Crews who survey and supply remote sites need to carry tools, sensors and small parcels over ground that vehicles can't cross. They want a heavy-lift hexacopter, flown first-person through a nose camera, with the load strapped underneath. It works outdoors in dry, dusty weather up to 35 °C, and travels in a van with its propellers off.

It must use equipment that the crews already own:

- Flight packs of 22.2 V and 8 Ah, 200 x 66 x 91 mm and 1.06 kg each. Their plugs carry 90 A, or 120 A for ten seconds.
- A camera 19 mm wide, with two M2 holes 6.5 mm apart in each side.
- A video transmitter of 53 x 31 x 14 mm on a 20 mm square of M2 threads, with a 140 mm antenna on an SMA connector.
- Load straps of 20 mm webbing.

This is a middle-priced working tool. The maker builds small aircraft from plastics, sheet and light metal. It can't lay up shaped shells, and it assembles by hand with ordinary drivers.

| Need | Target or limit |
|---|---|
| Payload | 4 kg |
| Take-off mass, loaded | at most 8.5 kg |
| Hover with 4 kg | at least 10 minutes |
| Thrust for ten seconds | at least 1.8 times the greatest take-off weight |
| Width and length of the frame, propellers off | at most 700 mm each |
| Camera aim, set by hand | level to 45° up |
| Short circuit in one arm | the other rotors keep their power |
| Damaged arm | changed with hand tools, no soldering |
| Volume | 2,000 a year |

## Design

**What six rotors must lift**

At 8.5 kg each rotor holds 8.5 x 9.81 / 6 = 13.9 N in hover. A 254 mm disc needs 147 W of ideal power for that. I allow one third overall efficiency, so the six draw about 2,660 W, or 120 A at 22.2 V. The structural case is one rotor at its controller's rated 60 A, taken as 37 N.

**1. Two packs, on top**

With one pack the aircraft would weigh about 7.36 kg and draw 120 x (7.36/8.5)^1.5 = 97 A through a 90 A plug, for 5 minutes. Three packs with the payload weigh at least 1.76 + 3 x 1.06 + 4 = 8.9 kg, over the limit. So there are two, in parallel. Under the hub they would take the payload's place, so they lie side by side on the deck, each under two straps. The payload's 20 mm straps pass through four 23 x 6 mm slots in the bottom plate, beside the left and right arm roots.

**2. Ten-inch propellers on fixed arms**

The wheelbase is 552 mm. The rotor axes lean inward by 4°, so neighbouring propeller centres stand 274 mm apart and the tips clear by about 20 mm. The blades pass the packs' front corners by about 18 mm. Twelve-inch propellers with the same tip gap need a wheelbase of about 654 mm, and the pods bring that to 718 mm, which is too wide. The chosen frame measures about 616 x 545 mm, so folding joints would add play and mass for nothing.

Without legs, a loaded aircraft would stand on its payload and could tip with its blades turning. So each arm has a leg, bonded on its tube. The legs leave 160 mm under the hub, for a load up to 150 mm tall. The arms rise by 4°, which splays the feet onto a circle of about 340 mm and costs 0.2 per cent of thrust.

A landing at three times the greatest weight, on three legs, puts 3 x 8.5 x 9.81 / 3 = 83 N on each. That bends the arm's root with 83 N x 0.069 m = 5.7 N m, less than a rotor does. A leg of 6 mm laminate buckles at about 210 N; one of 4 mm would buckle at about 60 N.

**3. A hub of two flat plates**

One rotor puts 37 N x 0.176 m = 6.5 N m into its arm root. A single 4 mm plate, 60 mm wide there, would see about 40 MPa and bend visibly. Two 2 mm plates with a 31 mm gap carry the moment as a push and a pull of about 200 N. The gap also houses the boards and radios.

Plates and camera cheeks are phenolic laminate. It routes from sheet without a mould, and it does not conduct beside live sockets or screen the antennas. A moulded hub would need a tool about 240 mm across for only 2,000 pieces a year.

**4. Tubes that can't slip or twist**

Each arm is a 25 x 23 mm phenolic tube, 147 mm long. At the clamp the stress is 37 x 159 / 435 = 13.5 MPa. With a modulus of 7 GPa the arm bends about 1.3 mm; a 20 x 18 mm tube would bend twice as far.

Two nylon halves grip the root. Four M3 bolts at 0.5 N m give about 830 N each, which puts 4 MPa on the tube. A lock screw enters the tube and keeps the motor upright. The halves creep under the bolts, so the grip left after hot days must be measured, and a time set for retightening. At the outer end a nylon spigot is bonded in. A spring pin crosses the joint sideways, so its holes lie where vertical bending stress is least.

**5. Direct drive, with the controller out in the wash**

The motor has a bought 32 x 14 mm stator wound for 900 rpm/V, which gives 0.0106 N m per ampere of motor current. With fixed blades torque follows thrust, so hover needs 0.64 x 13.9 / 37 = 0.24 N m. At part throttle the motor current is higher than the supply current.

| | Thrust per rotor | Motor current | Torque |
|---|---|---|---|
| Loaded hover | 13.9 N | 23 A | 0.24 N m |
| Ten-second burst | 28 N | 46 A | 0.48 N m |
| Rated | 37 N | 60 A | 0.64 N m |
| Peak | not used for lift | 65 A | 0.69 N m |

No gearing is needed. Thrust runs from the shaft through a clip and shim into the lower 685 bearing, then through the base and four M3 screws to the pod. The shaft only slides into its bearings, so a spacer between their inner rings keeps the lower one from creeping up. Metal sleeves in the pod take the screws' preload, because nylon would creep under it.

Six controllers in the hub would sit under the packs in still air, with three heavy phase leads along every arm. Instead each sits in a vented box beside its motor. It loses 17 W at 60 A, and at about 5 K/W that is 85 K of rise, or 120 °C on a 35 °C day: for bursts only. At the continuous limit of 180 A for all six, each motor carries about 60 x 0.5^(2/3) = 38 A. The loss is then about 11 W at most, or 55 K, which makes 90 °C. The 5 K/W is an estimate, so controllers and windings must be measured hot; if it proves higher, the heat sink must grow.

**6. Power that should survive one shorted arm**

Each pack has its own plug, 10 AWG leads and 250 A of fuse. Behind the fuse, four 40 V transistors on the distribution board form an ideal diode, so that one pack can't charge the other. At 1.2 milliohms each when hot, they lose 60² x 0.0012 / 4 = 1.1 W per pack in a loaded hover, 2.4 W at 90 A and 4.3 W in a ten-second burst. The flight controller reads each pack ahead of its diode, and refuses to arm if the two differ by more than 0.1 V a cell. Each arm has an 80 A fuse, an XT60 plug and a 14 AWG pair inside its tube. The flight controller holds the total to 180 A, and to 240 A for ten seconds, which are the ratings of two pack plugs together. Packs 0.1 V a cell apart don't share equally, though, so the limit must also act on each pack's own current before release.

**7. Camera and radios**

Two cheeks, 19.6 mm apart for the 19 mm camera and its washers, stand in slots at the nose. One screw a side is the pivot; the other runs in an arc slot and locks the angle, from 10° down to 50° up. The transmitter sits behind the camera on its 20 mm square of M2 screws. Air moves there only in forward flight, so its heat in a hover must be measured. Its coaxial lead runs to the tail, where the antenna leans back by 30°.

**Making the pieces**

- Plates, cheeks and legs: routed laminate. Tubes: sawn and drilled in a jig.
- Clamps, pods, closures, boxes and lids: moulded in PA6-GF30, since 12,000 of each a year repay a mould. The pod needs three slides, for its neck and its two sides.
- Propellers: moulded in PA6-GF30, 6,000 of each hand.
- Motor base and bell: turned and milled 6061. Ring: turned steel tube. Shaft: cold headed, hardened and ground stainless steel.
- Heat sink: sawn from a finned extrusion. Antenna bracket: laser-cut and bent.
- Pack pads and controller foam: die-cut.
- Circuit boards: machine-placed FR4, with ten layers in the speed controllers and six in the distribution board and flight controller.
- Bought: stators, magnets, bearings, connectors, radios, packs and fasteners.

**Putting it together**

1. Build each motor, with the rotor sliding into its bearings by hand. Screw it to the pod and fit the closure.
2. Bond and pin the tube, and bond the leg on it. Fit the controller box, controller, heat sink and lid.
3. Close both clamp halves on the tube with two small screws, so that the arm handles as one unit.
4. Press 24 sleeve nuts into the bottom plate. Add the boards, arm sockets and radios.
5. Rest the bottom plate on a block 170 mm tall, so that the legs hang free. Lower each arm onto its four nuts and plug it in. Stand the camera mount in its slots.
6. Lower the deck and tighten 24 bolts crosswise.
7. Slide the power sockets and antenna bracket in from the tail and screw them from below.
8. Test motor order, direction and failsafe. Then fit propellers, packs and straps. For the van, one M5 lock nut frees each propeller; a nut that has lost its grip must be replaced.

To change an arm, take off the packs, free the power sockets and antenna bracket, and rest the hub on a box taller than 160 mm, because the bolts also hold the bottom plate up. Undo the 24 bolts and lift the deck. Then unplug the arm's power and signal leads and lift it off its nuts.

**Check against the brief**

| Target | Verdict |
|---|---|
| Payload 4 kg | To be tested. A full burst puts 4 / 8.5 x 6 x 28 / 4 = 20 N on each load slot, and a landing at three times the weight 3 x 4 x 9.81 / 4 = 29 N |
| Take-off mass 8.5 kg | To be weighed: 7.89 kg on the budget of 3,886 g, about 8.29 kg on the estimated piece masses. These leave out the leads, about 2.7 m x 26 g/m + 0.4 m x 100 g/m + 20 g = 130 g, so 8.5 - 8.29 - 0.13 = 0.08 kg is left for a new drive |
| Hover 10 minutes | Missed: 16 Ah / 120 A = 8 minutes to empty packs. The efficiency allowance is cautious, so a flight test may improve it. To land with a fifth of the charge left, blades and winding must be matched anew to hover on at most 0.8 x 16 Ah / (10/60 h) = 77 A. Eleven-inch blades on longer arms would need 6 x 147 x 10/11 / (77 x 22.2) = 47 per cent overall efficiency, still to be shown on a thrust stand |
| Thrust 1.8 times weight | To be tested. If a rotor gives 37 N at 60 A, 40 A gives 37 x (40/60)^(2/3) = 28 N, or 2.0 times. At the hover's cautious one third efficiency it would be only 1.6 times. A drive that hovers on 77 A would give (240/77)^(2/3) = 2.1 times |
| Frame 700 mm | Met: about 616 x 545 mm, and 718 - 2 x 25.4 = 667 mm wide with eleven-inch blades |
| Camera level to 45° up | Met: 10° down to 50° up |
| One arm shorted | To be tested. Each arm has its own 80 A fuse, but the other controllers must ride through the voltage dip until it opens, and the diodes must survive the surge |
| Arm changed without soldering | Met: its power and signal leads unplug, and hex keys undo the rest |
| 2,000 a year | Processes chosen for it; not costed, so a middle price must still be shown |

Weak spots, open where a change, test or question is named:

- The estimated piece masses run 10 per cent over the budget. Pieces must be lightened, or the budget raised to 4.42 kg with the leads.
- Five rotors should keep their power after a fault, but with alternating directions of turn yaw control suffers. So the flight controller is set to a landing mode: when a speed controller's telemetry stops, it gives up heading to stay level, and descends. The opposite rotor then nearly idles, and the other four carry 8.5 x 9.81 / 4 = 20.8 N each. They draw about 4 x 20 x (20.8/13.9)^1.5 = 146 A, within the continuous limit. How it comes down must be tested, first on a tether.
- Changing one arm means undoing all 24 deck bolts.
- The brief gives no height for the load, and one taller than 150 mm needs longer legs. The crews must still be asked. A broken leg means changing its arm. Hard landings must be tested.
- The motors have only bearing shields and varnish against dirt, so rain is excluded. Dust isn't, and the wash drives it through the controller boxes too. Their boards need a protective coating, which isn't in the model yet, and a whole drive must be run in dust.
- The packs have no cut-out. They must be matched within 0.1 V a cell before both are plugged in. The diodes and the refusal to arm guard against a mistake. How warm the diodes make the distribution board in a loaded hover at 35 °C must be measured.

The model that follows doesn't have the new drive. I hold back its release for a drive that hovers ten minutes and a current limit on each pack, and until the landing mode has been tried on a tether.

design.py (build123d, millimetres) builds the pieces and their assembly, and ends with product, the parts list, where each made piece names the folder of its shop programs. Its other words: bodies: what moves as one, the first standing still; joins: how the copies of a body hold; joints: a tree, each at 0 in the pose drawn; stops: copies that meet at the end of a range; cables: drawn only; order: each copy with the way it comes from, and how far; show: about six seconds of the product at work; carries: the load of its use; yearly: how many are made in a year; spec: the ratings, loads, sizes and flows of such a product; drives: what moves each axis; tools: tool points with their payload; balances: it walks, flies, swims or balances. Part 1 of 3:

FILE: design.py
"""Heavy-lift FPV hexacopter on a 552 mm wheelbase. The nose points to -y, the left arm to +x."""
import math
from functools import cache

from build123d import *


# ---------------------------------------------------------------- layout
WHEELBASE = 552                     # between opposite motor seats
ARM_ANGLES = range(0, 360, 60)
DIHEDRAL = 4                        # each arm rises outward
DRAFT, BORE_DRAFT = 1, 0.6
EDGE = 0.3                          # lead-in on turned pieces
M2_HOLE, M25_HOLE, M3_HOLE = 2.2, 2.9, 3.4
TAPPING_PILOT, TAPPING_HOLE, TAPPING_HEAD = 1.85, 2.4, 4.5          # holes for 2.2 mm thread-forming screws

# ---------------------------------------------------------------- hub
PLATE_T, HUB_GAP = 2, 31
NUT_HEAD, LOAD_ROOM = 2.5, 160      # the legs leave this room for the load, from the sleeve nuts' heads to the ground
BOTTOM_Z = LOAD_ROOM + NUT_HEAD
FLOOR_Z = BOTTOM_Z + PLATE_T
ROOF_Z = FLOOR_Z + HUB_GAP
DECK_Z = ROOF_Z + PLATE_T
HUB_MID = FLOOR_Z + HUB_GAP / 2
WAIST = (103, 30)                   # where an arm's tab leaves the plate's side
NOSE_Y, NOSE_HALF = 123, 27         # nose and tail edge
PLATE_CORNER, ROUTER_R = 2, 1.1
STRAP_Y, STRAP_SLOT = 29, (3, 23)   # for 20 mm webbing
LOAD_SLOT, LOAD_SLOT_AT = (6, 23), (84.5, 31.5)
LOCK_WINDOW = 3.3                   # inner radius of the triangle over each lock screw
DRAIN_D = 3                         # under each clamp
HATCH, WINDOW_CORNER_R = (36, 26), 6                # over the flight controller's boot key
DECK_VENT, DECK_VENT_Y = (24, 28), (-42, 42, 77)    # the middle one admits the USB plug
DECK_WINDOW = (34, 30)                              # under each pack
FLOOR_VENT, FLOOR_VENT_AT = (24, 14), (38, 22)
STACK_VENT = 21                                     # under the distribution board
TAIL_VENT, TAIL_VENT_Y = (36, 26), 58
TIE_SLOT, TIE_AT = (4.6, 2.4), (11, 115.8)
ANTENNA_NOTCH, DRIVER_HOLE = 7, 5.5
MORTISE_PLAY, CHEEK_NIP = 0.1, 0.08                 # the cheeks stand so much taller than the gap, and the plates pinch them

# ---------------------------------------------------------------- root clamps
ROOT_R = 101                        # from the middle of the hub to the middle of the bolt pattern
ROOT_IN, ROOT_OUT, ROOT_W = 19, 18, 39
ROOT_NOSE, ROOT_NOSE_D = 8, 27.2
ROOT_BOLTS = (26, 31)               # at 0.5 N m they press the cradles on the tube with 4 MPa
ROOT_WALL, ROOT_BOSS = 1.5, 7
ROOT_SLIT = 0.6                     # the bolts squeeze the halves across it
ROOT_STOP_D, TUBE_END = 21, -15.7   # the lower half's rear wall stops the tube
SLEEVE_NUT, NUT_SEAT = (4, 25), 3.95                # pressed into the bottom plate, its barrel dowels both halves
CLAMP_SCREW_Y, CLAMP_SCREW_Z = 15.9, 2.8            # two screws keep the halves on the tube while the arm is handled
LOCK_X, LOCK_HOLE = -1, 3.2         # the lock screw's tip stands in a hole of the tube, and keeps the motor upright
INSERT_D, INSERT_L, INSERT_BOSS = 4, 3, 8           # M3 heat-set insert
INSERT_Z = HUB_GAP / 2 + 0.3        # the screw's head bears on the brass

# ---------------------------------------------------------------- arm and pod; x runs outward from the motor's axis
TUBE_D, TUBE_WALL, TUBE_L = 25, 1, 147
POD_TOP, POD_RIM = 13.5, 12.5       # above and below the tube's axis
ARM_L = (WHEELBASE / 2 - ROOT_R + POD_TOP * math.sin(math.radians(DIHEDRAL))) / math.cos(math.radians(DIHEDRAL))
LEG_X, LEG_T, LEG_W, LEG_TOP, LEG_CORNER, LEG_GLUE = -120, 6, (36, 12), 18, 4, 0.05      # widths at the top and the foot; epoxy all round the tube
LEG_L = (HUB_MID + (ARM_L + LEG_X - LEG_T / 2) * math.sin(math.radians(DIHEDRAL))) / math.cos(math.radians(DIHEDRAL))      # from the tube's axis to the ground
WELL_X, WELL_D = 3.5, 37
POD_NOSE, POD_BACK, POD_HALF, POD_CORNER = 27, 22, 23.2, (19.5, 21.5)     # from the middle of the well
POD_WALL, POD_DECK = 1.8, 2.6
POD_HOLES, POD_HOLE_D, POD_BOSS = 36, 2.8, 5.6
FLARE_X, FLARE_W, NECK_X = -29, 30, -45
FLARE_POCKET, FLARE_POCKET_TOP = [(-15, 7.4), (-15, 13), (-17.5, 13), (-24.5, 10.4), (-24.5, 7.4)], 8.8     # keeps the flare's walls even
SPIGOT_L, SPIGOT_D, NECK_BORE = 20, 22.8, 18.6      # 0.1 of epoxy all round
GLUE_KEYS, GLUE_KEY = (4, 16), (2, 0.4)             # grooves that key the epoxy to the nylon
PIN_X, PIN_D, PIN_L = -56, 2.5, 26                  # a spring pin through the whole of both walls
PORT_X, PORT_D, PORT_MOUTH, PORT_FLOOR = -35, 8.4, 13, 10.2
VENT_R, VENT_W, VENT_ARC = 16.8, 3.2, 40
MOTOR_PCD, MOTOR_PAD, MOTOR_BOSS = 19, 6, 7.4       # motor foot: 4 x M3 on a 19 mm circle
LIMITER_D, LIMITER_FLANGE = 4.5, (7, 1)             # metal sleeves take the motor screws' preload off the nylon
CLIP_ROOM = 10.6
LEAD_SLOT, LEAD_Y = (9.4, 3.2), -11.8
PHASE_X, PHASE_WINDOW = -2, (5, 14)
BOX_SCREW_X, BOX_SCREW_Z = 6.5, 6.8
BOX_FLAT = (1.5, 19, 20)            # middle, length and height of the box's seat
CLOSURE_T, SLEEVE_WALL, SLEEVE_H = 1.2, 1.2, 22.6
SMALL_PILOT, SMALL_GRIP, SMALL_HOLE, SMALL_HEAD = 1.35, 6.5, 1.8, 3     # 1.6 mm thread-forming screws

# ---------------------------------------------------------------- controller box; its z points away from the pod
BOX_X, BOX_Y = -20, 23.4
SLEEVE_L, SLEEVE_BORE, SLEEVE_BLEND = BOX_Y - PORT_FLOOR - 0.1, 9.6, 4
BOX_SCREW_SEAT = 1                  # the floor that is left under the heads
BOX_L, BOX_H, BOX_DEPTH, BOX_R, BOX_WALL = 71, 25, 13.1, 4, 1.5
LID_T, LID_SCREWS, LID_BOSS = 1.5, (64, 18.6), 4.2
BOX_VENTS, BOX_VENT_W, BOX_VENT_PITCH, BOX_VENT_DEPTH = 6, 4.5, 8.7, 10.2
ESC_L, ESC_W, ESC_T, ESC_Z = 41, 21, 2, 4.2
ESC_SUPPLY_Y, ESC_PHASE_PITCH, ESC_SIGNAL_X = 2.7, 4.8, -18.2
ESC_CAN_X, ESC_CAN_Y, CAN_HOLE = (16.7, 18.9), 8.9, 1               # plus and minus of a capacitor
LEDGE, LEDGE_X, LEDGE_PLAY = (2.6, 1.3), BOX_VENT_PITCH, 0.4
FOAM, FOAM_CORNER, FOAM_X = (4.6, 17, 3), 1.5, 5.6  # it presses the board against the lid's fingers
FOAM_Z = ESC_Z - 2.2                # squeezed by 27 per cent
CAN_D, CAN_L, CAN_PITCH, CAN_X, CAN_Z = 10, 12.5, 5, 28.4, 7.9      # a capacitor at each end of the board
GAP_PAD, GAP_PAD_X, FET_ROW = (11, 19, 2), 9, (6.4, 19, 1)          # on the transistors and their copper
FINS, FIN_T, FIN_PITCH, SINK_BASE, SINK_X = 12, 1, 2.3, 1, 1.4      # the wash runs between the fins, from vent to vent
SINK_Z = ESC_Z + ESC_T + GAP_PAD[2]
SINK_RELIEF = 0.8                   # beside the pad the base steps up, clear of the board's chips and capacitors

# ---------------------------------------------------------------- 3214 motor; z from its seat on the pod
BASE_D, BASE_T, PILOT_H = 30, 4, 1
BASE_TUBE_D, BASE_COLLAR_D, BASE_BORE = 13, 15, 9.5
SCALLOP_D, SCALLOP_R = 10, 14.5
STATOR_D, STATOR_H, STATOR_Z, STATOR_SLOTS, END_TURNS = 32, 14, 6.5, 12, 1.9
STATOR_TOP = STATOR_Z + STATOR_H
TOOTH_W, YOKE_R, SHOE_R = 2.4, 8.4, 15
BEARING_D, BEARING_W, SHAFT_D = 11, 5, 5            # 685 bearings
BEARING_SEAT = BEARING_D - 0.01                     # a light press fit against a shoulder, with retaining compound
JOURNAL_D = SHAFT_D - 0.01                          # the rotor slides into its bearings by hand
RING_D, RING_BORE, RING_Z, RING_H = 39.5, 37, 3.5, 20
POLES, MAGNET_T, MAGNET_ARC = 14, 2.1, 20
MAGNET_SEAT, MAGNET_TEETH = 6.6, 1.5                # teeth on the bell space the magnets
BELL_FOOT = STATOR_TOP - MAGNET_TEETH
BELL_Z = RING_Z + RING_H
BELL_ROOF, BELL_RIM, BELL_CROWN, BELL_TOP = 23.1, 25, 26.2, 28
BELL_HUB_D, BELL_BORE, BELL_LIP = 14, 6, 34.4
WINDOWS, WINDOW_R, WINDOW_ARC, WINDOW_CORNER, WINDOW_TURN = 5, (8.6, 17), 58, 2.1, 22
SHAFT_ENDS, SHAFT_COLLAR, THREAD_Z, SHAFT_DIMPLE = (-3.4, 44.5), 8, 34.5, (2, 1)
INNER_RING_D, SHIM_T, CLIP_T, CLIP_GROOVE = 6.9, 0.3, 0.7, 4
BEARING_Z = (-PILOT_H, STATOR_TOP - BEARING_W)      # flush with both ends of the base
SHIM_Z = -PILOT_H - SHIM_T          # shim and clip lie clear below the pilot, where the clip slides on from the side
SHAFT_PRESS, RING_PRESS = 0.03, 0.06                # ground in reamed; turned in bored, with retaining compound
SERRATIONS, SERRATION_DEPTH = 24, 0.3               # they grip the propeller's hub

# ---------------------------------------------------------------- propeller, 10 x 5 inch; z from the hub's underside
HUB_D, HUB_H, HUB_BORE, BLADES, BLADE_TURN = 19, 8.5, 5.1, 3, 15
HUB_POCKET, HUB_POCKET_ARC = (4.6, 7.4), 46
PITCH, STEEPEST = 127, 24           # the advance of one turn; the blade's angle stops growing toward the hub
BLADE = [  # radius, trailing and leading edge across the blade, height of the chord's middle, thickness
    (6, -4.5, 4.5, 4.0, 3.4),
    (14, -6.2, 8.0, 4.0, 4.2),
    (24, -8.3, 9.6, 4.3, 4.1),
    (36, -10.0, 10.7, 4.8, 3.7),
    (50, -9.6, 11.1, 5.3, 3.2),
    (66, -8.1, 11.0, 5.7, 2.7),
    (82, -6.7, 10.3, 5.8, 2.2),
    (98, -5.4, 8.9, 5.6, 1.8),
    (112, -4.4, 6.7, 5.3, 1.5),
    (122, -3.5, 4.7, 5.1, 1.2),
    (127, -2.6, 2.2, 5.0, 1.0)]
BLADE_EDGE = 0.6                    # land on both edges
BLADE_BLEND = 2                     # from each blade into the hub, all round

# ---------------------------------------------------------------- packs
PACK_W, PACK_L, PACK_H, PACK_X, PACK_Y = 66, 200, 91, 52, -5
PACK_EDGE, PACK_CORNER, PACK_BEAD = 5, 9, (1.8, 0.9)
PAD_W, PAD_L, PAD_T, PAD_CORNER, PAD_Y = 40, 28, 4, 6, 34           # one under each strap
PACK_Z = DECK_Z + PAD_T
LEAD_X, LEAD_Z = (-9, 4), 81        # red and black lead, from the pack's middle and underside
BALANCE_PLUG, BALANCE_AT, BALANCE_PITCH, BALANCE_D = (9.5, 13, 22), (-6.5, PACK_Z + 72), 4.2, 2.8
STRAP_W, STRAP_T = 20, 1.2

# ---------------------------------------------------------------- camera
CAMERA_W, CAMERA_DEPTH, LENS_D, LENS_REACH = 19, 12, 14, 18
CAMERA_Y, CAMERA_Z, CAMERA_TILT, CAMERA_LOWEST = -130, FLOOR_Z + 18, 50, -10
CHEEK_T, CAMERA_WASHER_T, TILT_R = 4, 0.3, 6.5
CHEEK_X = CAMERA_W / 2 + CAMERA_WASHER_T
TAB_Y, TAB_L, CHEEK_BACK = -106.5, 12, -97
CHEEK_NOSE, CHEEK_SHOULDERS = [(4, 16.5), (-12.5, -2.5), (-1.5, -22)], (7, 6)       # back and up from the pivot
CHEEK_WINDOWS = [[(-8.5, -4), (5, -4), (-1, -16.5)], [(8.5, -3.5), (17, -15), (3, -15)],
                 [(11.5, 10), (28.5, 10), (28.5, -15), (21.5, -15), (11.5, -1)]]

# ---------------------------------------------------------------- boards and radios
STACK, BOARD_T = 30.5, 1.6          # flight-stack pattern, M3
PDB_W, PDB_L, PDB_LIFT, FC_LIFT, FC_W = 52, 55, 4, 11, 38
PDB_Z = FLOOR_Z + PDB_LIFT
GROMMET_T, GROMMET_NECK = 1.5, 4
FC_Z = PDB_Z + BOARD_T + FC_LIFT + GROMMET_T
ARM_PAD_X, ARM_PAD_Y = 22.6, {0: (3.6, -3.6), 60: (11.5, 18.7), 300: (-11.5, -18.7)}        # plus and minus, by the arm's angle
PACK_PAD_X, PACK_PAD_Y = (9.9, 18.4), 23.4          # plus and minus
PACK_HOLE, LEAD_HOLE, PDB_SOCKET_X = 5, 2.9, -5
XT60_BODY, XT60_PITCH, XT60_PIN = (16, 8.2), 7.2, 3.5               # XT60 plug
XT60_SOCKET_L, XT60_NOSE, XT60_PLUG_L = 10, 7.5, 18
ARM_SOCKET_AT = {0: (47, 0, 0), 60: (33, 41, 85), 300: (33, -41, -85)}      # x, y and heading on the floor, by the arm's angle
FC_MOTOR_SOCKETS = {0: (0, 0), 60: (90, 7.7), 300: (270, 8)}        # the way that a socket faces, and its place along that edge
FC_RECEIVER, FC_CAMERA, FC_VIDEO, FC_POWER = (90, 0), (270, 0), (270, 6), (270, PDB_SOCKET_X)
BOOT_KEY = (-15.4, 7.4)             # reached through the hatch
SOCKET_MOUTH = 1.5                  # a JST SH plug's wires lie so far off the board
VTX_SIZE, VTX_Y, VTX_HOLES, VTX_COAX_X = (31, 53, 14), -68, 20, -12
RX_SIZE, RX_Y = (12, 12, 2), 88
T_ANTENNA_Y, T_ANTENNA_SPAN, T_ANTENNA_BODY = 120, 156, 5
SOCKET_X, SOCKET_Y, SOCKET_SCREWS, SOCKET_FLANGE = 20.5, 106, 28, 4
XT90_BODY, XT90_PITCH, XT90_PIN = (21, 10.5), 11, 4.5               # XT90 plug
SOCKET_H, SOCKET_CUPS, PLUG_H = 12, 10, 15
BRACKET_T, BRACKET_W, BRACKET_FOOT, BRACKET_TAB, BRACKET_R, BRACKET_CORNER = 2, 19.6, 11, 16, 2, 2
BRACKET_Y, SMA_AT, SMA_D, SMA_HOLE = 112.3, 9, 6.35, 6.5            # SMA bulkhead, 1/4-36
SMA_BARREL, SMA_GRIP = 22, 4
ANTENNA_LEAN, ANTENNA_L, ANTENNA_ROD, ANTENNA_HEAD = 30, 140, 4, (16, 14)

UP = (Align.CENTER, Align.CENTER, Align.MIN)
DOWN = (Align.CENTER, Align.CENTER, Align.MAX)
SIDES = (1, -1)
BORE_SLOPE = math.tan(math.radians(BORE_DRAFT))


# ================================================================ places and helpers
def polar(radius, angle):
    return radius * math.cos(math.radians(angle)), radius * math.sin(math.radians(angle))


def grid(dx, dy):
    return [(i * dx / 2, j * dy / 2) for i in (-1, 1) for j in (-1, 1)]


def at(place, *point):
    """Where a point given in that place lies."""
    return (place * Pos(*point)).position


def way(place, *direction):
    return at(place, *direction) - place.position


def round_arms(*points):
    """Points given from the middle of a root clamp, for all six arms."""
    return [tuple(at(Rot(0, 0, a), ROOT_R + x, y, 0))[:2] for a in ARM_ANGLES for x, y in points]


ROOTS = [Rot(0, 0, a) * Pos(ROOT_R, 0, HUB_MID) for a in ARM_ANGLES]
RISE = Rot(0, -DIHEDRAL, 0)
ARMS = [root * RISE * Pos(ARM_L, 0, 0) for root in ROOTS]
BOXES = [arm * Pos(BOX_X, -BOX_Y, 0) * Rot(90, 0, 0) for arm in ARMS]
SEATS = [arm * Pos(0, 0, POD_TOP) for arm in ARMS]
HANDS = [-1, 1] * 3                 # -1 turns clockwise, seen from above
PROPS = [seat * Pos(0, 0, BELL_TOP) * Rot(0, 0, hand * BLADE_TURN) for seat, hand in zip(SEATS, HANDS)]
ROTORS = [seat * Rot(0, 0, hand * (BLADE_TURN + WINDOW_TURN)) for seat, hand in zip(SEATS, HANDS)]
MOTOR_SCREWS = [polar(MOTOR_PCD / 2, a) for a in range(45, 360, 90)]
POD_CORNERS = [(WELL_X + x, y) for x, y in grid(POD_HOLES, POD_HOLES)]
BOX_SCREWS = [(BOX_SCREW_X - BOX_X, s * BOX_SCREW_Z) for s in (-1, 1)]
ESC_SUPPLY_HOLES = [(PORT_X - BOX_X, s * ESC_SUPPLY_Y) for s in (1, -1)]
ESC_PHASE_HOLES = [(PHASE_X - BOX_X, k * ESC_PHASE_PITCH) for k in (1, 0, -1)]
ESC_CAN_HOLES = [(s * x, s * ESC_CAN_Y) for s in SIDES for x in ESC_CAN_X]
CLAMP_SCREWS = [(0, s * CLAMP_SCREW_Y) for s in SIDES]
SOCKET_HOLES = [(s * SOCKET_X + e * SOCKET_SCREWS / 2, SOCKET_Y) for s in (1, -1) for e in (-1, 1)]
BRACKET_HOLES = [(x, y - BRACKET_Y) for x, y in SOCKET_HOLES if abs(x) < SOCKET_X]
PIVOT = Pos(0, CAMERA_Y, CAMERA_Z)
CAMERA = PIVOT * Rot(90 - CAMERA_TILT, 0, 0)
BRACKET = Pos(0, BRACKET_Y, ROOF_Z)
SMA = BRACKET * Rot(-ANTENNA_LEAN, 0, 0) * Pos(0, SMA_AT, 0)
CANS = [Rot(0, 0, turn) * Pos(CAN_X, 0, CAN_Z) * Rot(-90, 0, 0) for turn in (0, 180)]
FLIP = Rot(180, 0, 0)


def mirrored(table, angle):
    """The pads of the three right arms mirror those of the left ones."""
    return (1, table[angle]) if angle in table else (-1, table[(180 - angle) % 360])


def arm_socket(angle):
    """The place of an arm's socket, and the roll that brings its plus pin to the side of the board's plus pad."""
    s, (x, y, heading) = mirrored(ARM_SOCKET_AT, angle)
    return Pos(s * x, y, FLOOR_Z + XT60_BODY[1] / 2) * Rot(0, 0, heading if s > 0 else 180 - heading), FLIP if (s < 0) != (heading > 0) else Location()


ARM_SOCKETS = [place * roll for place, roll in map(arm_socket, ARM_ANGLES)]
SOCKET_TIES = [place * Pos(-XT60_SOCKET_L / 2, 0, -XT60_BODY[1] / 2 - PLATE_T) for place, _ in map(arm_socket, ARM_ANGLES)]


def fc_edge(facing, along, inset=0.0, s=1):
    """A point on the flight controller's edge that faces that way; s = -1 mirrors it."""
    x, y = polar(FC_W / 2 - inset, facing)
    return (s * along, y) if facing % 180 else (s * x, along)


def turned(*profile):
    """A solid of revolution about z through (radius, z) points."""
    with BuildPart() as body:
        with BuildSketch(Plane.XZ):
            Polygon(*profile, align=None)
        revolve(axis=Axis.Z)
    return body.part


def pin(d, length, plane=Plane.XY, slope=BORE_SLOPE):
    """A drafted core pin or boss: d across at the plane, thinner along its normal."""
    return Solid.make_cone(d / 2, d / 2 - slope * length, length, plane)


def drafted(sketch, height, z=0.0, angle=DRAFT):
    """The sketch, laid at z and drawn out by height (up or down), narrowing as it goes."""
    base, pull = Plane.XY.offset(z), Vector(0, 0, math.copysign(1, height))
    prisms = [Solid.extrude(base * face, pull * abs(height)) for face in sketch.faces()]
    return [prism.draft([f for f in prism.faces() if abs(f.normal_at().Z) < 0.5], Plane(base.origin, z_dir=pull), angle) for prism in prisms]


def square_to_round(x0, width, height, x1, d, z1=0.0):
    """A blend along x from a rectangle to a circle whose middle is z1 high."""
    corners = [Vector(x0, *c) for c in ((width / 2, height / 2), (-width / 2, height / 2), (-width / 2, -height / 2), (width / 2, -height / 2))]
    rim = [Vector(x1, 0, z1) + Vector(0, *polar(d / 2, a)) for a in range(45, 450, 45)]
    square = Wire([Edge.make_line(corners[k], corners[(k + 1) % 4]) for k in range(4)])
    circle = Wire([Edge.make_three_point_arc(*rim[2 * k:2 * k + 3]) for k in range(4)])
    return Solid.make_loft([square, circle], ruled=True)


def sector(r0, r1, arc, corner=0.0):
    """A piece of a ring that lies about +x."""
    with BuildSketch() as piece:
        with BuildLine():
            inner = CenterArc((0, 0), r0, -arc / 2, arc)
            outer = CenterArc((0, 0), r1, -arc / 2, arc)
            Line(inner @ 0, outer @ 0)
            Line(inner @ 1, outer @ 1)
        make_face()
        if corner:
            fillet(piece.vertices(), corner)
    return piece.sketch


def rounded(points, radius):
    with BuildSketch() as shape:
        add(Face(Wire.make_polygon(points)))
        fillet(shape.vertices(), radius)
    return shape.sketch


# ================================================================ hub plates and camera cheeks
def plate_outline():
    tab, corners = (ROOT_R + ROOT_OUT, ROOT_W / 2), []
    for a in ARM_ANGLES:
        for u, v in ((WAIST[0], -WAIST[1]), (tab[0], -tab[1]), tab, WAIST):
            x, y, _ = at(Rot(0, 0, a), u, v, 0)
            corners.append((math.copysign(NOSE_HALF, x), math.copysign(NOSE_Y, y)) if abs(x) < NOSE_HALF + 5 else (x, y))
    return rounded(corners, PLATE_CORNER)


def plate_blank(bolt_hole):
    """What both plates share: the outline, the mortises for the camera cheeks and the clamps' holes."""
    wide, long = CHEEK_T + MORTISE_PLAY, TAB_L + MORTISE_PLAY
    with BuildSketch() as blank:
        add(plate_outline())
        with Locations([(s * (CHEEK_X + CHEEK_T / 2), TAB_Y) for s in (-1, 1)]):
            Rectangle(wide, long, mode=Mode.SUBTRACT)
            with GridLocations(wide - ROUTER_R * 1.4, long - ROUTER_R * 1.4, 2, 2):      # corner reliefs
                Circle(ROUTER_R, mode=Mode.SUBTRACT)
        with Locations(round_arms(*grid(*ROOT_BOLTS))):
            Circle(bolt_hole / 2, mode=Mode.SUBTRACT)
    return blank.sketch


@cache
def make_bottom_plate():
    with BuildPart() as plate:
        with BuildSketch():
            add(plate_blank(NUT_SEAT))
            with PolarLocations(ROOT_R + LOCK_X, len(ARM_ANGLES)):
                Circle(DRAIN_D / 2, mode=Mode.SUBTRACT)
            with Locations(grid(2 * LOAD_SLOT_AT[0], 2 * LOAD_SLOT_AT[1])):        # the load's straps
                SlotOverall(*LOAD_SLOT[::-1], rotation=90, mode=Mode.SUBTRACT)
            with Locations(grid(2 * FLOOR_VENT_AT[0], 2 * FLOOR_VENT_AT[1])):
                RectangleRounded(*FLOOR_VENT, WINDOW_CORNER_R, mode=Mode.SUBTRACT)
            RectangleRounded(STACK_VENT, STACK_VENT, WINDOW_CORNER_R, mode=Mode.SUBTRACT)
            with Locations((0, TAIL_VENT_Y)):
                RectangleRounded(*TAIL_VENT, WINDOW_CORNER_R, mode=Mode.SUBTRACT)
            with Locations([(s * TIE_AT[0], TIE_AT[1]) for s in SIDES]):
                RectangleRounded(*TIE_SLOT, ROUTER_R, mode=Mode.SUBTRACT)
            with Locations([Pos(0, 0, -BOTTOM_Z) * tie for tie in SOCKET_TIES]), GridLocations(0, XT60_BODY[0] + TIE_SLOT[1], 1, 2):
                RectangleRounded(*TIE_SLOT, ROUTER_R, mode=Mode.SUBTRACT)
            with Locations(SOCKET_HOLES):               # the power sockets' screws and their driver pass through
                Circle(DRIVER_HOLE / 2, mode=Mode.SUBTRACT)
            with GridLocations(STACK, STACK, 2, 2):
                Circle(M3_HOLE / 2, mode=Mode.SUBTRACT)
            with Locations((0, VTX_Y)), GridLocations(VTX_HOLES, VTX_HOLES, 2, 2):
                Circle(M2_HOLE / 2, mode=Mode.SUBTRACT)
        extrude(amount=PLATE_T)
    return plate.part


@cache
def make_top_plate():
    triangle = rounded([polar(2 * LOCK_WINDOW, a) for a in (0, 120, 240)], ROUTER_R)
    with BuildPart() as plate:
        with BuildSketch() as deck:
            add(plate_blank(M3_HOLE))
            with PolarLocations(ROOT_R + LOCK_X, len(ARM_ANGLES)):
                add(triangle, mode=Mode.SUBTRACT)
            with Locations((PACK_X, 0), (-PACK_X, 0)), GridLocations(PACK_W - 2 * PACK_EDGE + STRAP_SLOT[0], 2 * STRAP_Y, 2, 2):
                SlotOverall(*STRAP_SLOT[::-1], rotation=90, mode=Mode.SUBTRACT)
            RectangleRounded(*HATCH, WINDOW_CORNER_R, mode=Mode.SUBTRACT)
            with Locations([(0, y) for y in DECK_VENT_Y]):
                RectangleRounded(*DECK_VENT, WINDOW_CORNER_R, mode=Mode.SUBTRACT)
            with GridLocations(2 * PACK_X, 0, 2, 1):
                RectangleRounded(*DECK_WINDOW, WINDOW_CORNER_R, mode=Mode.SUBTRACT)
            # the power sockets slide into notches from the tail, so that no lead ties the deck down
            with Locations([(s * SOCKET_X, SOCKET_Y - XT90_BODY[1] / 2 - 0.2) for s in SIDES]):
                RectangleRounded(XT90_BODY[0] + 0.4, 3 * XT90_BODY[1], 2, align=(Align.CENTER, Align.MIN), mode=Mode.SUBTRACT)
            with Locations((0, NOSE_Y)):
                Rectangle(2 * SOCKET_X, 2 * ANTENNA_NOTCH, mode=Mode.SUBTRACT)
            fillet([v for v in deck.vertices() if v.Y > SOCKET_Y + XT90_BODY[1] / 2 and abs(v.X) < SOCKET_X + XT90_BODY[0] / 2 + 1], PLATE_CORNER)
            with Locations(SOCKET_HOLES):
                Circle(M25_HOLE / 2, mode=Mode.SUBTRACT)
        extrude(amount=PLATE_T)
    return plate.part


@cache
def make_camera_cheek():
    """Flat, with the pivot at the origin; x points to the tail and y up."""
    back, tab = CHEEK_BACK - CAMERA_Y, TAB_Y - CAMERA_Y
    low, high = FLOOR_Z - CAMERA_Z - CHEEK_NIP / 2, ROOF_Z - CAMERA_Z + CHEEK_NIP / 2
    with BuildPart() as cheek:
        with BuildSketch():
            add(rounded([(back, low), (back, high), (CHEEK_SHOULDERS[0], high), *CHEEK_NOSE, (CHEEK_SHOULDERS[1], low)], ROUTER_R))
            with Locations((tab, (low + high) / 2)):
                Rectangle(TAB_L, HUB_GAP + 2 * PLATE_T)
                with GridLocations(TAB_L + ROUTER_R * 1.4, high - low + ROUTER_R * 1.4, 2, 2):          # corner reliefs
                    Circle(ROUTER_R, mode=Mode.SUBTRACT)
            for window in CHEEK_WINDOWS:
                add(rounded(window, ROUTER_R), mode=Mode.SUBTRACT)
            Circle(M2_HOLE / 2, mode=Mode.SUBTRACT)
            SlotArc(Edge.make_circle(TILT_R, start_angle=90 - CAMERA_TILT, end_angle=90 - CAMERA_LOWEST), M2_HOLE, mode=Mode.SUBTRACT)    # ends the tilt
        extrude(amount=CHEEK_T)
    return cheek.part


@cache
def make_pack_pad():
    with BuildPart() as pad:
        with BuildSketch():
            RectangleRounded(PAD_W, PAD_L, PAD_CORNER)
        extrude(amount=PAD_T)
    return pad.part


@cache
def make_antenna_bracket():
    """Its upper faces meet at the origin, and the foot lies under the top plate"""
    outer = BRACKET_R + BRACKET_T
    setback = outer * math.tan(math.radians(ANTENNA_LEAN / 2))
    tab = Plane(Rot(-ANTENNA_LEAN, 0, 0))
    with BuildPart() as bracket:
        for plane, start, end in ((Plane.XY, -setback, -BRACKET_FOOT), (tab, setback, BRACKET_TAB)):
            with BuildSketch(plane) as leg:
                with Locations((0, (start + end) / 2)):
                    Rectangle(BRACKET_W, abs(end - start))
                fillet([v for v in leg.vertices() if abs(v.Y - end) < 0.01], BRACKET_CORNER)
            extrude(amount=-BRACKET_T)
        with BuildSketch(Plane.YZ):
            with Locations((-setback, -outer)):
                add(sector(BRACKET_R, outer, ANTENNA_LEAN), rotation=90 - ANTENNA_LEAN / 2)
        extrude(amount=BRACKET_W / 2, both=True)
        with Locations(BRACKET_HOLES):
            Hole(M25_HOLE / 2, BRACKET_T)
        with Locations(tab.location * Pos(0, SMA_AT)):
            Hole(SMA_HOLE / 2, BRACKET_T)
    return bracket.part


# ================================================================ root clamps and tubes
def clamp_block():
    """The block of a clamp half, open side down."""
    with BuildSketch() as plan:
        with Locations(((ROOT_OUT - ROOT_IN) / 2, 0)):
            Rectangle(ROOT_IN + ROOT_OUT, ROOT_W)
    return drafted(plan.sketch, HUB_GAP / 2 + 3, -3)[0]


def clamp_nose(side, wall=0.0):
    """The blend from the block to the tube; with wall, the room inside it."""
    tip = ROOT_OUT + ROOT_NOSE - wall
    return square_to_round(ROOT_OUT - 0.5 - 1.2 * wall, ROOT_W - 0.8 - 2.2 * wall, HUB_GAP - 0.2 - 2 * wall, tip, ROOT_NOSE_D - 2.2 * wall,
                           side * tip * math.tan(math.radians(DIHEDRAL)))


def clamp_rise(side):
    """The tube's frame in a half that lies open side down: 1 the upper half, -1 the lower."""
    return Rot(0, -side * DIHEDRAL, 0)


def clamp_bore(side):
    """The cradle for the tube, the hollow in the nose and the leads' way past the stop"""
    along = clamp_rise(side) * Rot(0, 90, 0)
    stop = Pos(TUBE_END, 0, 0) * Rot(0, 90 + DIHEDRAL, 0) if side < 0 else Pos(TUBE_END - 1.2, 0, 0) * Rot(0, 90 + DRAFT, 0)
    with BuildPart() as bore:
        add(clamp_nose(side, ROOT_WALL + 0.3))
        split(bisect_by=Plane(Pos(ROOT_OUT - 0.3, 0, 0) * Rot(0, 90 + DRAFT, 0)))
        with Locations(along):
            Cylinder(TUBE_D / 2, 4 * ROOT_IN)
            split(bisect_by=Plane(stop))
            Cylinder(ROOT_STOP_D / 2, 4 * ROOT_IN)
    return bore.part


def clamp_pockets(side):
    """Cored from the plate's side, between the walls, the bosses and a spine"""
    rise, wall = clamp_rise(side), ROOT_WALL + 0.2
    with BuildSketch() as plan:
        with Locations(((ROOT_OUT - ROOT_IN) / 2, 0)):
            Rectangle(ROOT_IN + ROOT_OUT - 2 * wall, ROOT_W - 2 * wall)
        with GridLocations(ROOT_BOLTS[0] + ROOT_BOSS, ROOT_BOLTS[1] + ROOT_BOSS, 2, 2):     # the bolts' bosses join the corners
            RectangleRounded(2 * ROOT_BOSS, 2 * ROOT_BOSS, ROOT_BOSS / 2, mode=Mode.SUBTRACT)
        Rectangle(2 * ROOT_W, ROOT_WALL, mode=Mode.SUBTRACT)
        if side > 0:
            with Locations((LOCK_X, 0)):
                Circle(INSERT_BOSS / 2, mode=Mode.SUBTRACT)
    with BuildPart() as pockets:
        add(drafted(plan.sketch, -HUB_GAP / 2 - 1, HUB_GAP / 2, BORE_DRAFT))
        split(bisect_by=Plane(rise).offset(ROOT_SLIT / 2 + ROOT_WALL))
        with Locations(rise * Rot(0, 90, 0)):
            Cylinder(TUBE_D / 2 + ROOT_WALL, 4 * ROOT_IN, mode=Mode.SUBTRACT)
        with BuildSketch(mode=Mode.PRIVATE) as bosses:  # seats for the two screws' heads above, bosses for their threads below
            with Locations(CLAMP_SCREWS):
                Rectangle(TAPPING_HEAD + 0.5, 2 * ROOT_BOSS)
        add(drafted(bosses.sketch, CLAMP_SCREW_Z if side > 0 else 3 * CLAMP_SCREW_Z), mode=Mode.SUBTRACT)
    return pockets.part


def clamp_screw_holes(side):
    """Cored from the slit: they clear the two screws above, and the screws bite in them below"""
    return [pin((TAPPING_HOLE if side > 0 else TAPPING_PILOT) + 0.08, (1 if side > 0 else 3) * CLAMP_SCREW_Z, Plane((x, y, 0))) for x, y in CLAMP_SCREWS]


def make_clamp(side):
    top = HUB_GAP / 2
    with BuildPart() as half:
        add([clamp_block(), clamp_nose(side)])
        split(bisect_by=Plane(clamp_rise(side)).offset(ROOT_SLIT / 2))
        add([clamp_bore(side), clamp_pockets(side)], mode=Mode.SUBTRACT)
        add([pin(SLEEVE_NUT[0] + 0.55, top + 3, Plane((x, y, top), z_dir=(0, 0, -1))) for x, y in grid(*ROOT_BOLTS)], mode=Mode.SUBTRACT)
        add(clamp_screw_holes(side), mode=Mode.SUBTRACT)
        if side > 0:
            add([pin(TAPPING_HEAD, top, Plane((x, y, CLAMP_SCREW_Z)), -BORE_SLOPE) for x, y in CLAMP_SCREWS], mode=Mode.SUBTRACT)
            with Locations((LOCK_X, 0, top)):
                Hole(INSERT_D / 2, top)
    return half.part


@cache
def make_upper_clamp():
    return make_clamp(1)


@cache
def make_lower_clamp():
    return make_clamp(-1)


TUBE_LOCK_X = LOCK_X / math.cos(math.radians(DIHEDRAL)) + TUBE_D / 2 * math.tan(math.radians(DIHEDRAL)) - ARM_L - NECK_X


@cache
def make_arm_tube():
    """Its outer end is at the origin."""
    with BuildPart() as tube:
        with BuildSketch(Plane.YZ):
            Circle(TUBE_D / 2)
            Circle(TUBE_D / 2 - TUBE_WALL, mode=Mode.SUBTRACT)
        extrude(amount=-TUBE_L)
        with Locations(Pos(PIN_X - NECK_X, 0, 0) * Rot(90, 0, 0)):
            Cylinder(PIN_D / 2, 2 * TUBE_D, mode=Mode.SUBTRACT)
        with Locations((TUBE_LOCK_X, 0, TUBE_D / 2)):
            Cylinder(LOCK_HOLE / 2, 6, mode=Mode.SUBTRACT)
    return tube.part


@cache
def make_leg():
    """Flat, with the tube's axis at the origin; y points up."""
    top, foot = LEG_W[0] / 2, LEG_W[1] / 2
    with BuildPart() as leg:
        with BuildSketch():
            add(rounded([(-top, LEG_TOP), (-foot, -LEG_L), (foot, -LEG_L), (top, LEG_TOP)], LEG_CORNER))
            Circle(TUBE_D / 2 + LEG_GLUE, mode=Mode.SUBTRACT)
        extrude(amount=LEG_T)
    return leg.part


# ================================================================ pod
def pod_outline(inset=0.0):
    nose, back, half = WELL_X + POD_NOSE - inset, WELL_X - POD_BACK + inset, POD_HALF - inset
    x, y = WELL_X + POD_CORNER[0] - inset / 2, POD_CORNER[1] - inset
    with BuildSketch() as outline:
        with BuildLine():
            ThreePointArc((x, -y), (nose, 0), (x, y))
            ThreePointArc((x, y), (WELL_X, half), (back, y))
            Line((back, y), (back, -y))
            ThreePointArc((back, -y), (WELL_X, -half), (x, -y))
        make_face()
        if inset < POD_WALL:                            # inside, the bosses fill the corners
            fillet(outline.vertices().group_by(Axis.X)[0], 3.2 - inset)
            fillet(outline.vertices().group_by(Axis.X)[-1], 1.5)
    return outline.sketch


def side_plane(x, y, z, inward=True):
    """On the pod's side, with its normal across the arm."""
    return Plane((x, y, z), x_dir=(1, 0, 0), z_dir=(0, math.copysign(1, -y if inward else y), 0))


def pod_room():
    """What the core takes out of the pod from below"""
    with BuildSketch() as hollow:
        add(pod_outline(POD_WALL))
        with Locations(POD_CORNERS):
            Circle(POD_BOSS / 2, mode=Mode.SUBTRACT)
        with Locations((BOX_SCREW_X, -POD_HALF)):       # backs the box's screws
            RectangleRounded(5.6, 9.6, 1, mode=Mode.SUBTRACT)
    with BuildPart() as room:
        add(drafted(hollow.sketch, POD_RIM + POD_TOP - POD_DECK, -POD_RIM, BORE_DRAFT))
        for s in (-1, 1):
            add(drafted(rounded([(x, s * y) for x, y in FLARE_POCKET[::s]], 0.8), POD_RIM + FLARE_POCKET_TOP, -POD_RIM, BORE_DRAFT))
        for x, y in MOTOR_SCREWS:
            add(pin(MOTOR_BOSS, MOTOR_PAD - LIMITER_FLANGE[1], Plane((x, y, POD_TOP), z_dir=(0, 0, -1))), mode=Mode.SUBTRACT)
    return room.part


def neck_bore():
    return pin(NECK_BORE, SPIGOT_L - NECK_X - 15, Plane.YZ.offset(NECK_X - SPIGOT_L))


def phase_window():
    with BuildPart() as window:
        with BuildSketch(side_plane(PHASE_X, -BOX_Y, 0)):
            SlotOverall(*PHASE_WINDOW[::-1], rotation=90)
        extrude(amount=4, taper=DRAFT)
    return window.part


def pod_corner_holes():
    """Cored from above; the closure's screws bite in the narrow part below."""
    return [pin(POD_HOLE_D, POD_TOP + POD_RIM - SMALL_GRIP, Plane((x, y, POD_TOP), z_dir=(0, 0, -1))) for x, y in POD_CORNERS]


@cache
def make_pod():
    neck, spigot = FLARE_X - NECK_X, FLARE_X - NECK_X + SPIGOT_L
    wide, deep = GLUE_KEY
    keys = [(SPIGOT_D / 2 - down, neck + x + along) for x in GLUE_KEYS for down, along in ((0, -wide / 2), (deep, deep - wide / 2), (deep, wide / 2 - deep), (0, wide / 2))]
    with BuildPart() as pod:
        add(drafted(pod_outline(), POD_TOP, angle=BORE_DRAFT))
        add(drafted(pod_outline(), -POD_RIM, angle=BORE_DRAFT))
        # neck: flush with the tube, and a spigot inside it
        add(square_to_round(WELL_X - POD_BACK + 0.5, FLARE_W, TUBE_D - 0.2, FLARE_X, TUBE_D))
        with Locations(Pos(FLARE_X, 0, 0) * Rot(0, -90, 0)):
            add(turned((0, 0), (TUBE_D / 2, 0), (TUBE_D / 2, neck), (SPIGOT_D / 2, neck), *keys, (SPIGOT_D / 2, spigot - 0.6), (SPIGOT_D / 2 - 0.6, spigot), (0, spigot)))
        with Locations((BOX_FLAT[0], 0.8 - BOX_Y, 0)):
            Box(BOX_FLAT[1], 1.6, BOX_FLAT[2])
        add([pod_room(), neck_bore(), phase_window(), *pod_corner_holes()], mode=Mode.SUBTRACT)
        # a port and two screw holes on either side; those opposite the box stay unused
        for s in (-1, 1):
            add(pin(PORT_MOUTH + 0.1, 5, side_plane(PORT_X, s * (PORT_FLOOR + 5), 0)), mode=Mode.SUBTRACT)
            add(pin(PORT_D, 6, side_plane(PORT_X, s * (PORT_FLOOR + 1), 0)), mode=Mode.SUBTRACT)
            with Locations([side_plane(BOX_SCREW_X, s * BOX_Y, z) for z in (-BOX_SCREW_Z, BOX_SCREW_Z)]):
                Cylinder(TAPPING_PILOT / 2, 6, align=UP, mode=Mode.SUBTRACT)
        with Locations(Pos(PIN_X, 0, 0) * Rot(90, 0, 0)):
            Cylinder(PIN_D / 2, 2 * TUBE_D, mode=Mode.SUBTRACT)
        # deck: four vents, the motor's leads, its pilot and its screws
        with BuildSketch(Plane.XY.offset(POD_TOP)):
            with Locations((WELL_X, 0)), PolarLocations(0, 4):
                SlotArc(Edge.make_circle(VENT_R, start_angle=-VENT_ARC / 2, end_angle=VENT_ARC / 2), VENT_W)
            with Locations((0, LEAD_Y)):
                SlotOverall(*LEAD_SLOT)
            Circle(CLIP_ROOM / 2)
        extrude(amount=-POD_DECK, mode=Mode.SUBTRACT)
        with Locations((0, 0, POD_TOP)):
            Hole(BASE_TUBE_D / 2 + 0.1, PILOT_H + 0.2)
        with Locations([(x, y, POD_TOP) for x, y in MOTOR_SCREWS]):
            Hole(LIMITER_D / 2 - 0.025, MOTOR_PAD)
        with Locations([(x, y, -POD_RIM) for x, y in POD_CORNERS]):
            Cylinder(SMALL_PILOT / 2, SMALL_GRIP, align=UP, mode=Mode.SUBTRACT)
    return pod.part


def countersinks(points, z, inward):
    """Holes for the 1.6 mm countersunk screws, from the face at z."""
    hole = turned((0, 0), (SMALL_HEAD / 2 + 0.05, 0), (SMALL_HOLE / 2, (SMALL_HEAD - SMALL_HOLE) / 2 + 0.05), (SMALL_HOLE / 2, 3), (0, 3))
    return [hole.moved(Pos(x, y, z) * (Location() if inward > 0 else FLIP)) for x, y in points]


def well():
    return turned((0, -CLOSURE_T), (WELL_D / 2 + 0.3, -CLOSURE_T), (WELL_D / 2, 0.3 - CLOSURE_T), (WELL_D / 2 - SLEEVE_H * BORE_SLOPE, SLEEVE_H), (0, SLEEVE_H))


@cache
def make_pod_closure():
    """Shuts the pod from below and lines the well; the origin lies on the pod's rim."""
    with BuildPart() as closure:
        add(drafted(pod_outline(0.15), -CLOSURE_T))
        with Locations((WELL_X, 0)):
            add(pin(WELL_D + 2 * SLEEVE_WALL, SLEEVE_H))
            add(well(), mode=Mode.SUBTRACT)
        with BuildSketch(Plane.XY.offset(SLEEVE_H)):    # open toward the box
            with Locations((WELL_X - 1, -WELL_D / 2)):
                Rectangle(18, 12)
        extrude(amount=-SLEEVE_H, taper=3, mode=Mode.SUBTRACT)
        add(countersinks(POD_CORNERS, -CLOSURE_T, 1), mode=Mode.SUBTRACT)
    return closure.part


# ================================================================ controller box
def box_outline():
    with BuildSketch() as outline:
        RectangleRounded(BOX_L, BOX_H, BOX_R)
    return outline.sketch


def box_sleeve():
    """It plugs into the pod's port and carries the supply leads; a blend joins it to the box."""
    root, tip = PORT_MOUTH / 2 + 0.08, PORT_MOUTH / 2 + 0.08 - SLEEVE_L * BORE_SLOPE
    with BuildPart() as sleeve:
        with BuildSketch(Plane.XZ) as half:
            Polygon((0, 0.5), (0, -SLEEVE_L), (tip, -SLEEVE_L), (root, 0), (root + SLEEVE_BLEND + 0.5, 0), (root + SLEEVE_BLEND + 0.5, 0.5), align=None)
            fillet(half.vertices().sort_by_distance((root, 0, 0))[0], SLEEVE_BLEND)
        revolve(axis=Axis.Z)
    return sleeve.part

@cache
def make_controller_box():
    rim, inner = Plane.XY.offset(BOX_DEPTH), BOX_H / 2 - BOX_WALL
    with BuildSketch() as hollow:
        Rectangle(BOX_L - 2 * BOX_WALL, 2 * inner)
        with GridLocations(LID_SCREWS[0] + LID_BOSS, LID_SCREWS[1] + LID_BOSS, 2, 2):      # corner bosses
            RectangleRounded(2 * LID_BOSS, 2 * LID_BOSS, LID_BOSS / 2, mode=Mode.SUBTRACT)
    with BuildPart() as box:
        add(drafted(box_outline(), -BOX_DEPTH, BOX_DEPTH))
        add(drafted(hollow.sketch, BOX_WALL - BOX_DEPTH, BOX_DEPTH), mode=Mode.SUBTRACT)
        with BuildSketch(rim):                          # vents in the top and the bottom, shut by the lid
            with GridLocations(BOX_VENT_PITCH, BOX_H, BOX_VENTS, 2):
                Rectangle(BOX_VENT_W + 0.2, 4 * BOX_WALL)
        extrude(amount=-BOX_VENT_DEPTH, taper=DRAFT, mode=Mode.SUBTRACT)
        with BuildSketch(Plane.XY.offset(BOX_WALL)):    # ledges catch the board in a knock
            with GridLocations(2 * LEDGE_X, 2 * inner - 1, 2, 2):
                Rectangle(LEDGE[0], 2 * LEDGE[1] - 0.4)
        extrude(amount=ESC_Z - LEDGE_PLAY - BOX_WALL)
        with BuildSketch(Plane.XY.offset(BOX_WALL)):    # stops at its ends
            with GridLocations(ESC_L + 0.6 + BOX_WALL, 12, 2, 2):
                Rectangle(BOX_WALL, 3)
        extrude(amount=ESC_Z + ESC_T - BOX_WALL, taper=BORE_DRAFT)
        with Locations((FOAM_X, 0, BOX_WALL)):          # a land for the foam
            Box(*FOAM[:2], FOAM_Z - BOX_WALL, align=UP)
        with BuildSketch(Plane.XY.offset(BOX_WALL)):    # a cradle for each capacitor
            with GridLocations(2 * CAN_X, CAN_L / 2, 2, 2):
                Rectangle(CAN_D - 2, 1.2)
        extrude(amount=2.8)
        with Locations(CANS):
            Cylinder(CAN_D / 2 + 0.1, CAN_L - 4, mode=Mode.SUBTRACT)
        with Locations((PORT_X - BOX_X, 0)):
            add(box_sleeve())
            bore = SLEEVE_BORE / 2
            add(turned((0, -SLEEVE_L), (bore - SLEEVE_L * BORE_SLOPE, -SLEEVE_L), (bore, -0.5), (bore + 2, BOX_WALL), (0, BOX_WALL)), mode=Mode.SUBTRACT)
        with BuildSketch():
            with Locations((PHASE_X - BOX_X, 0)):
                SlotOverall(*PHASE_WINDOW[::-1], rotation=90)
        extrude(amount=BOX_WALL, mode=Mode.SUBTRACT)
        with Locations([(x, y, BOX_WALL) for x, y in BOX_SCREWS]):
            CounterBoreHole(TAPPING_HOLE / 2, TAPPING_HEAD / 2, BOX_WALL - BOX_SCREW_SEAT, BOX_WALL)
        with Locations(rim), GridLocations(*LID_SCREWS, 2, 2):
            Hole(SMALL_PILOT / 2, SMALL_GRIP)
    return box.part


@cache
def make_controller_lid():
    with BuildPart() as lid:
        add(drafted(box_outline(), LID_T))
        with BuildSketch():                             # fingers centre the lid and hold the board down
            with GridLocations(2 * LEDGE_X, BOX_H - 2 * BOX_WALL - 0.2 - LEDGE[1], 2, 2):
                Rectangle(*LEDGE)
        extrude(amount=ESC_Z + ESC_T - BOX_DEPTH, taper=DRAFT)
        add(countersinks(grid(*LID_SCREWS), LID_T, -1), mode=Mode.SUBTRACT)
    return lid.part


@cache
def make_speed_controller():
    """The bare board"""
    with BuildPart() as board:
        with BuildSketch():
            RectangleRounded(ESC_L, ESC_W, 1)
            with Locations(ESC_SUPPLY_HOLES + ESC_PHASE_HOLES):
                Circle(LEAD_HOLE / 2, mode=Mode.SUBTRACT)
            with Locations(ESC_CAN_HOLES):
                Circle(CAN_HOLE / 2, mode=Mode.SUBTRACT)
        extrude(amount=ESC_T)
    return board.part


def sink_section():
    """Across the fins, as (x, z) round the outline"""
    high, fins = round(BOX_DEPTH - SINK_Z, 2), [(k - (FINS - 1) / 2) * FIN_PITCH for k in range(FINS)]
    comb = [(round(x + dx, 2), z) for x in fins for dx, z in ((-FIN_T / 2, SINK_BASE), (-FIN_T / 2, high), (FIN_T / 2, high), (FIN_T / 2, SINK_BASE))]
    step = round(fins[FINS // 2] - FIN_T / 2, 2)
    comb = [(x, z + SINK_RELIEF if x <= step and z < high else z) for x, z in comb]
    return [(comb[0][0], SINK_RELIEF), *comb[1:-1], (comb[-1][0], 0), (step, 0), (step, SINK_RELIEF)]


@cache
def make_heat_sink():
    """The lid bears on its fins and keeps it on the gap pad"""
    with BuildPart() as sink:
        with BuildSketch(Plane.XZ):
            Polygon(*sink_section()[::-1], align=None)
        extrude(amount=GAP_PAD[1] / 2, both=True)
    return sink.part


@cache
def make_controller_foam():
    with BuildPart() as foam:
        with BuildSketch():
            RectangleRounded(*FOAM[:2], FOAM_CORNER)
        extrude(amount=FOAM[2])
    return foam.part


# ================================================================ motor
# Each rotor is balanced to G6.3 once its magnets are bonded, with putty in the ring's skirt.
def base_outside():
    """(radius, z) from the pilot up to the stator's seat, which leaves room for glue."""
    pilot, flange, collar, tube = BASE_TUBE_D / 2, BASE_D / 2, BASE_COLLAR_D / 2, BASE_TUBE_D / 2 - 0.025
    return [(pilot - EDGE, -PILOT_H), (pilot, EDGE - PILOT_H), (pilot, 0), (flange - EDGE, 0), (flange, EDGE), (flange, BASE_T - EDGE), (flange - EDGE, BASE_T),
            (collar, BASE_T), (collar, STATOR_Z), (tube, STATOR_Z), (tube, STATOR_TOP - EDGE), (tube - EDGE, STATOR_TOP)]


@cache
def make_motor_base():
    seat, bore = BEARING_SEAT / 2, BASE_BORE / 2
    with BuildPart() as base:
        add(turned(*base_outside(), (seat + EDGE, STATOR_TOP), (seat, STATOR_TOP - EDGE), (seat, STATOR_TOP - BEARING_W), (bore, STATOR_TOP - BEARING_W),
                   (bore, BEARING_W - PILOT_H), (seat, BEARING_W - PILOT_H), (seat, EDGE - PILOT_H), (seat + EDGE, -PILOT_H)))
        with Locations((0, 0, BASE_T)):
            with PolarLocations(SCALLOP_R, 4):          # air and leads pass between the four feet
                Hole(SCALLOP_D / 2, BASE_T)
                Box(SCALLOP_D, SCALLOP_D, BASE_T, align=(Align.MIN, Align.CENTER, Align.MAX), mode=Mode.SUBTRACT)
            with Locations(MOTOR_SCREWS):
                Hole(1.5, BASE_T)
    return base.part


def bell_window():
    return sector(*WINDOW_R, WINDOW_ARC, WINDOW_CORNER)


def bell_outside():
    """(radius, z) from the teeth and the spigot that is pressed into the ring, over the crown, to the propeller's seat."""
    spigot, rim, hub = (RING_BORE + RING_PRESS) / 2, RING_D / 2, BELL_HUB_D / 2
    return [(spigot - EDGE, BELL_FOOT), (spigot, STATOR_TOP + EDGE), (spigot, BELL_Z), (rim, BELL_Z), (rim, BELL_RIM - 0.8), (rim - 0.8, BELL_RIM),
            (hub + 1, BELL_CROWN), (hub, BELL_CROWN + 1), (hub, BELL_TOP)]


@cache
def make_bell():
    bore, lip = BELL_BORE / 2, BELL_LIP / 2
    with BuildPart() as bell:
        add(turned(*bell_outside(), (bore, BELL_TOP), (bore, BELL_ROOF + EDGE), (bore + EDGE, BELL_ROOF), (lip - 1, BELL_ROOF), (lip, BELL_ROOF - 1), (lip, BELL_FOOT)))
        with Locations((0, 0, STATOR_TOP)), PolarLocations(RING_BORE / 2, POLES):       # a seat for each magnet
            Box(MAGNET_SEAT, MAGNET_SEAT, MAGNET_TEETH, align=DOWN, mode=Mode.SUBTRACT)
        with BuildSketch(Plane.XY.offset(STATOR_TOP)):
            with PolarLocations(0, WINDOWS):
                add(bell_window())
        extrude(amount=BELL_TOP - STATOR_TOP, mode=Mode.SUBTRACT)
        with Locations((0, 0, BELL_TOP)), PolarLocations(BELL_HUB_D / 3, SERRATIONS):
            Box(BELL_HUB_D / 2, *[SERRATION_DEPTH * math.sqrt(2)] * 2, rotation=(45, 0, 0), mode=Mode.SUBTRACT)
    return bell.part


@cache
def make_rotor_ring():
    with BuildPart() as ring:
        with BuildSketch():
            Circle(RING_D / 2)
            Circle(RING_BORE / 2, mode=Mode.SUBTRACT)
        extrude(amount=RING_H)
        chamfer(ring.faces().sort_by(Axis.Z)[-1].edges(), EDGE)
    return ring.part


def shaft_profile(stock=0.0):
    """(radius, z) from the clip's end to the thread's; stock is left on the two seats that are ground."""
    low, high = SHAFT_ENDS
    journal, seat, plain = JOURNAL_D / 2 + stock, (BELL_BORE + SHAFT_PRESS) / 2 + stock, SHAFT_D / 2
    groove, (dimple, deep) = SHIM_Z - CLIP_T - 0.05, SHAFT_DIMPLE
    return [(journal - 0.4, low), (journal, low + 0.4), (journal, groove), (CLIP_GROOVE / 2, groove), (CLIP_GROOVE / 2, SHIM_Z), (journal, SHIM_Z),
            (journal, STATOR_TOP), (INNER_RING_D / 2 - 0.1, STATOR_TOP), (INNER_RING_D / 2 - 0.1, STATOR_TOP + 0.5), (SHAFT_COLLAR / 2, STATOR_TOP + 1.2),
            (SHAFT_COLLAR / 2, BELL_ROOF), (seat, BELL_ROOF), (seat, BELL_TOP - 0.7), (seat - 0.3, BELL_TOP - 0.3), (plain, BELL_TOP - 0.3),
            (plain, high - 0.6), (plain - 0.6, high), (dimple / 2, high), (dimple / 4, high - deep), (0, high - deep)]


@cache
def make_motor_shaft():
    with BuildPart() as shaft:
        add(turned((0, SHAFT_ENDS[0]), *shaft_profile()))
    return shaft.part


@cache
def make_magnet():
    with BuildPart() as magnet:
        extrude(sector(RING_BORE / 2 - MAGNET_T - 0.05, RING_BORE / 2 - 0.05, MAGNET_ARC), STATOR_H, dir=(0, 0, 1))
    return magnet.part


@cache
def make_stator_core():
    with BuildPart() as core:
        with BuildSketch():
            Circle(YOKE_R)
            with PolarLocations(0, STATOR_SLOTS):
                Rectangle(SHOE_R + 0.5, TOOTH_W, align=(Align.MIN, Align.CENTER))
                add(sector(SHOE_R, STATOR_D / 2, 23))
            Circle(BASE_TUBE_D / 2, mode=Mode.SUBTRACT)
        extrude(amount=STATOR_H)
    return core.part


@cache
def make_stator_winding():
    """Twelve coils and the ring of their links."""
    with BuildPart() as coil:
        with BuildSketch(Plane.YZ.offset(YOKE_R + 0.3)):
            RectangleRounded(4.2, STATOR_H + 2.6, 1.6)
        with BuildSketch(Plane.YZ.offset(SHOE_R - 0.6)):
            RectangleRounded(7, STATOR_H + 2 * END_TURNS, 2.8)
        loft(ruled=True)
        Box(STATOR_D, TOOTH_W, STATOR_H, mode=Mode.SUBTRACT)
    with BuildPart() as winding:
        with Locations((0, 0, STATOR_H / 2)), PolarLocations(0, STATOR_SLOTS):
            add(coil.part)
        add(turned((10.6, -END_TURNS), (13, -END_TURNS), (13, -0.8), (10.6, -0.8)))
    return winding.part


# ================================================================ propellers
def blade_rows():
    """Radius, trailing and leading edge as (across, high), and thickness, with each chord set to the pitch."""
    rows = []
    for radius, trail, lead, middle, thick in BLADE:
        rise = min(PITCH / (2 * math.pi * radius), math.tan(math.radians(STEEPEST))) * (lead - trail) / 2
        rows.append((radius, (trail, middle - rise), (lead, middle + rise), thick))
    return rows


def blade_section(radius, trail, lead, thick, hand):
    """An aerofoil across the blade, slightly rounded below, thickest a third of the way back."""
    def point(part, above):
        return Vector(radius, hand * (lead[0] + (trail[0] - lead[0]) * part), lead[1] + (trail[1] - lead[1]) * part + above)
    shape = ((0, 0), (0.06, 0.5), (0.16, 0.85), (0.33, 1), (0.55, 0.84), (0.8, 0.44), (1, 0))
    steps, fat = [part for part, _ in shape], thick - BLADE_EDGE
    back = [point(part, BLADE_EDGE / 2 + 0.8 * fat * full) for part, full in shape]
    face = [point(part, -BLADE_EDGE / 2 - 0.2 * fat * full) for part, full in shape]
    return Wire([Edge.make_spline(back, parameters=steps), Edge.make_line(back[-1], face[-1]),
                 Edge.make_spline(face[::-1], parameters=[1 - s for s in steps[::-1]]), Edge.make_line(face[0], back[0])])
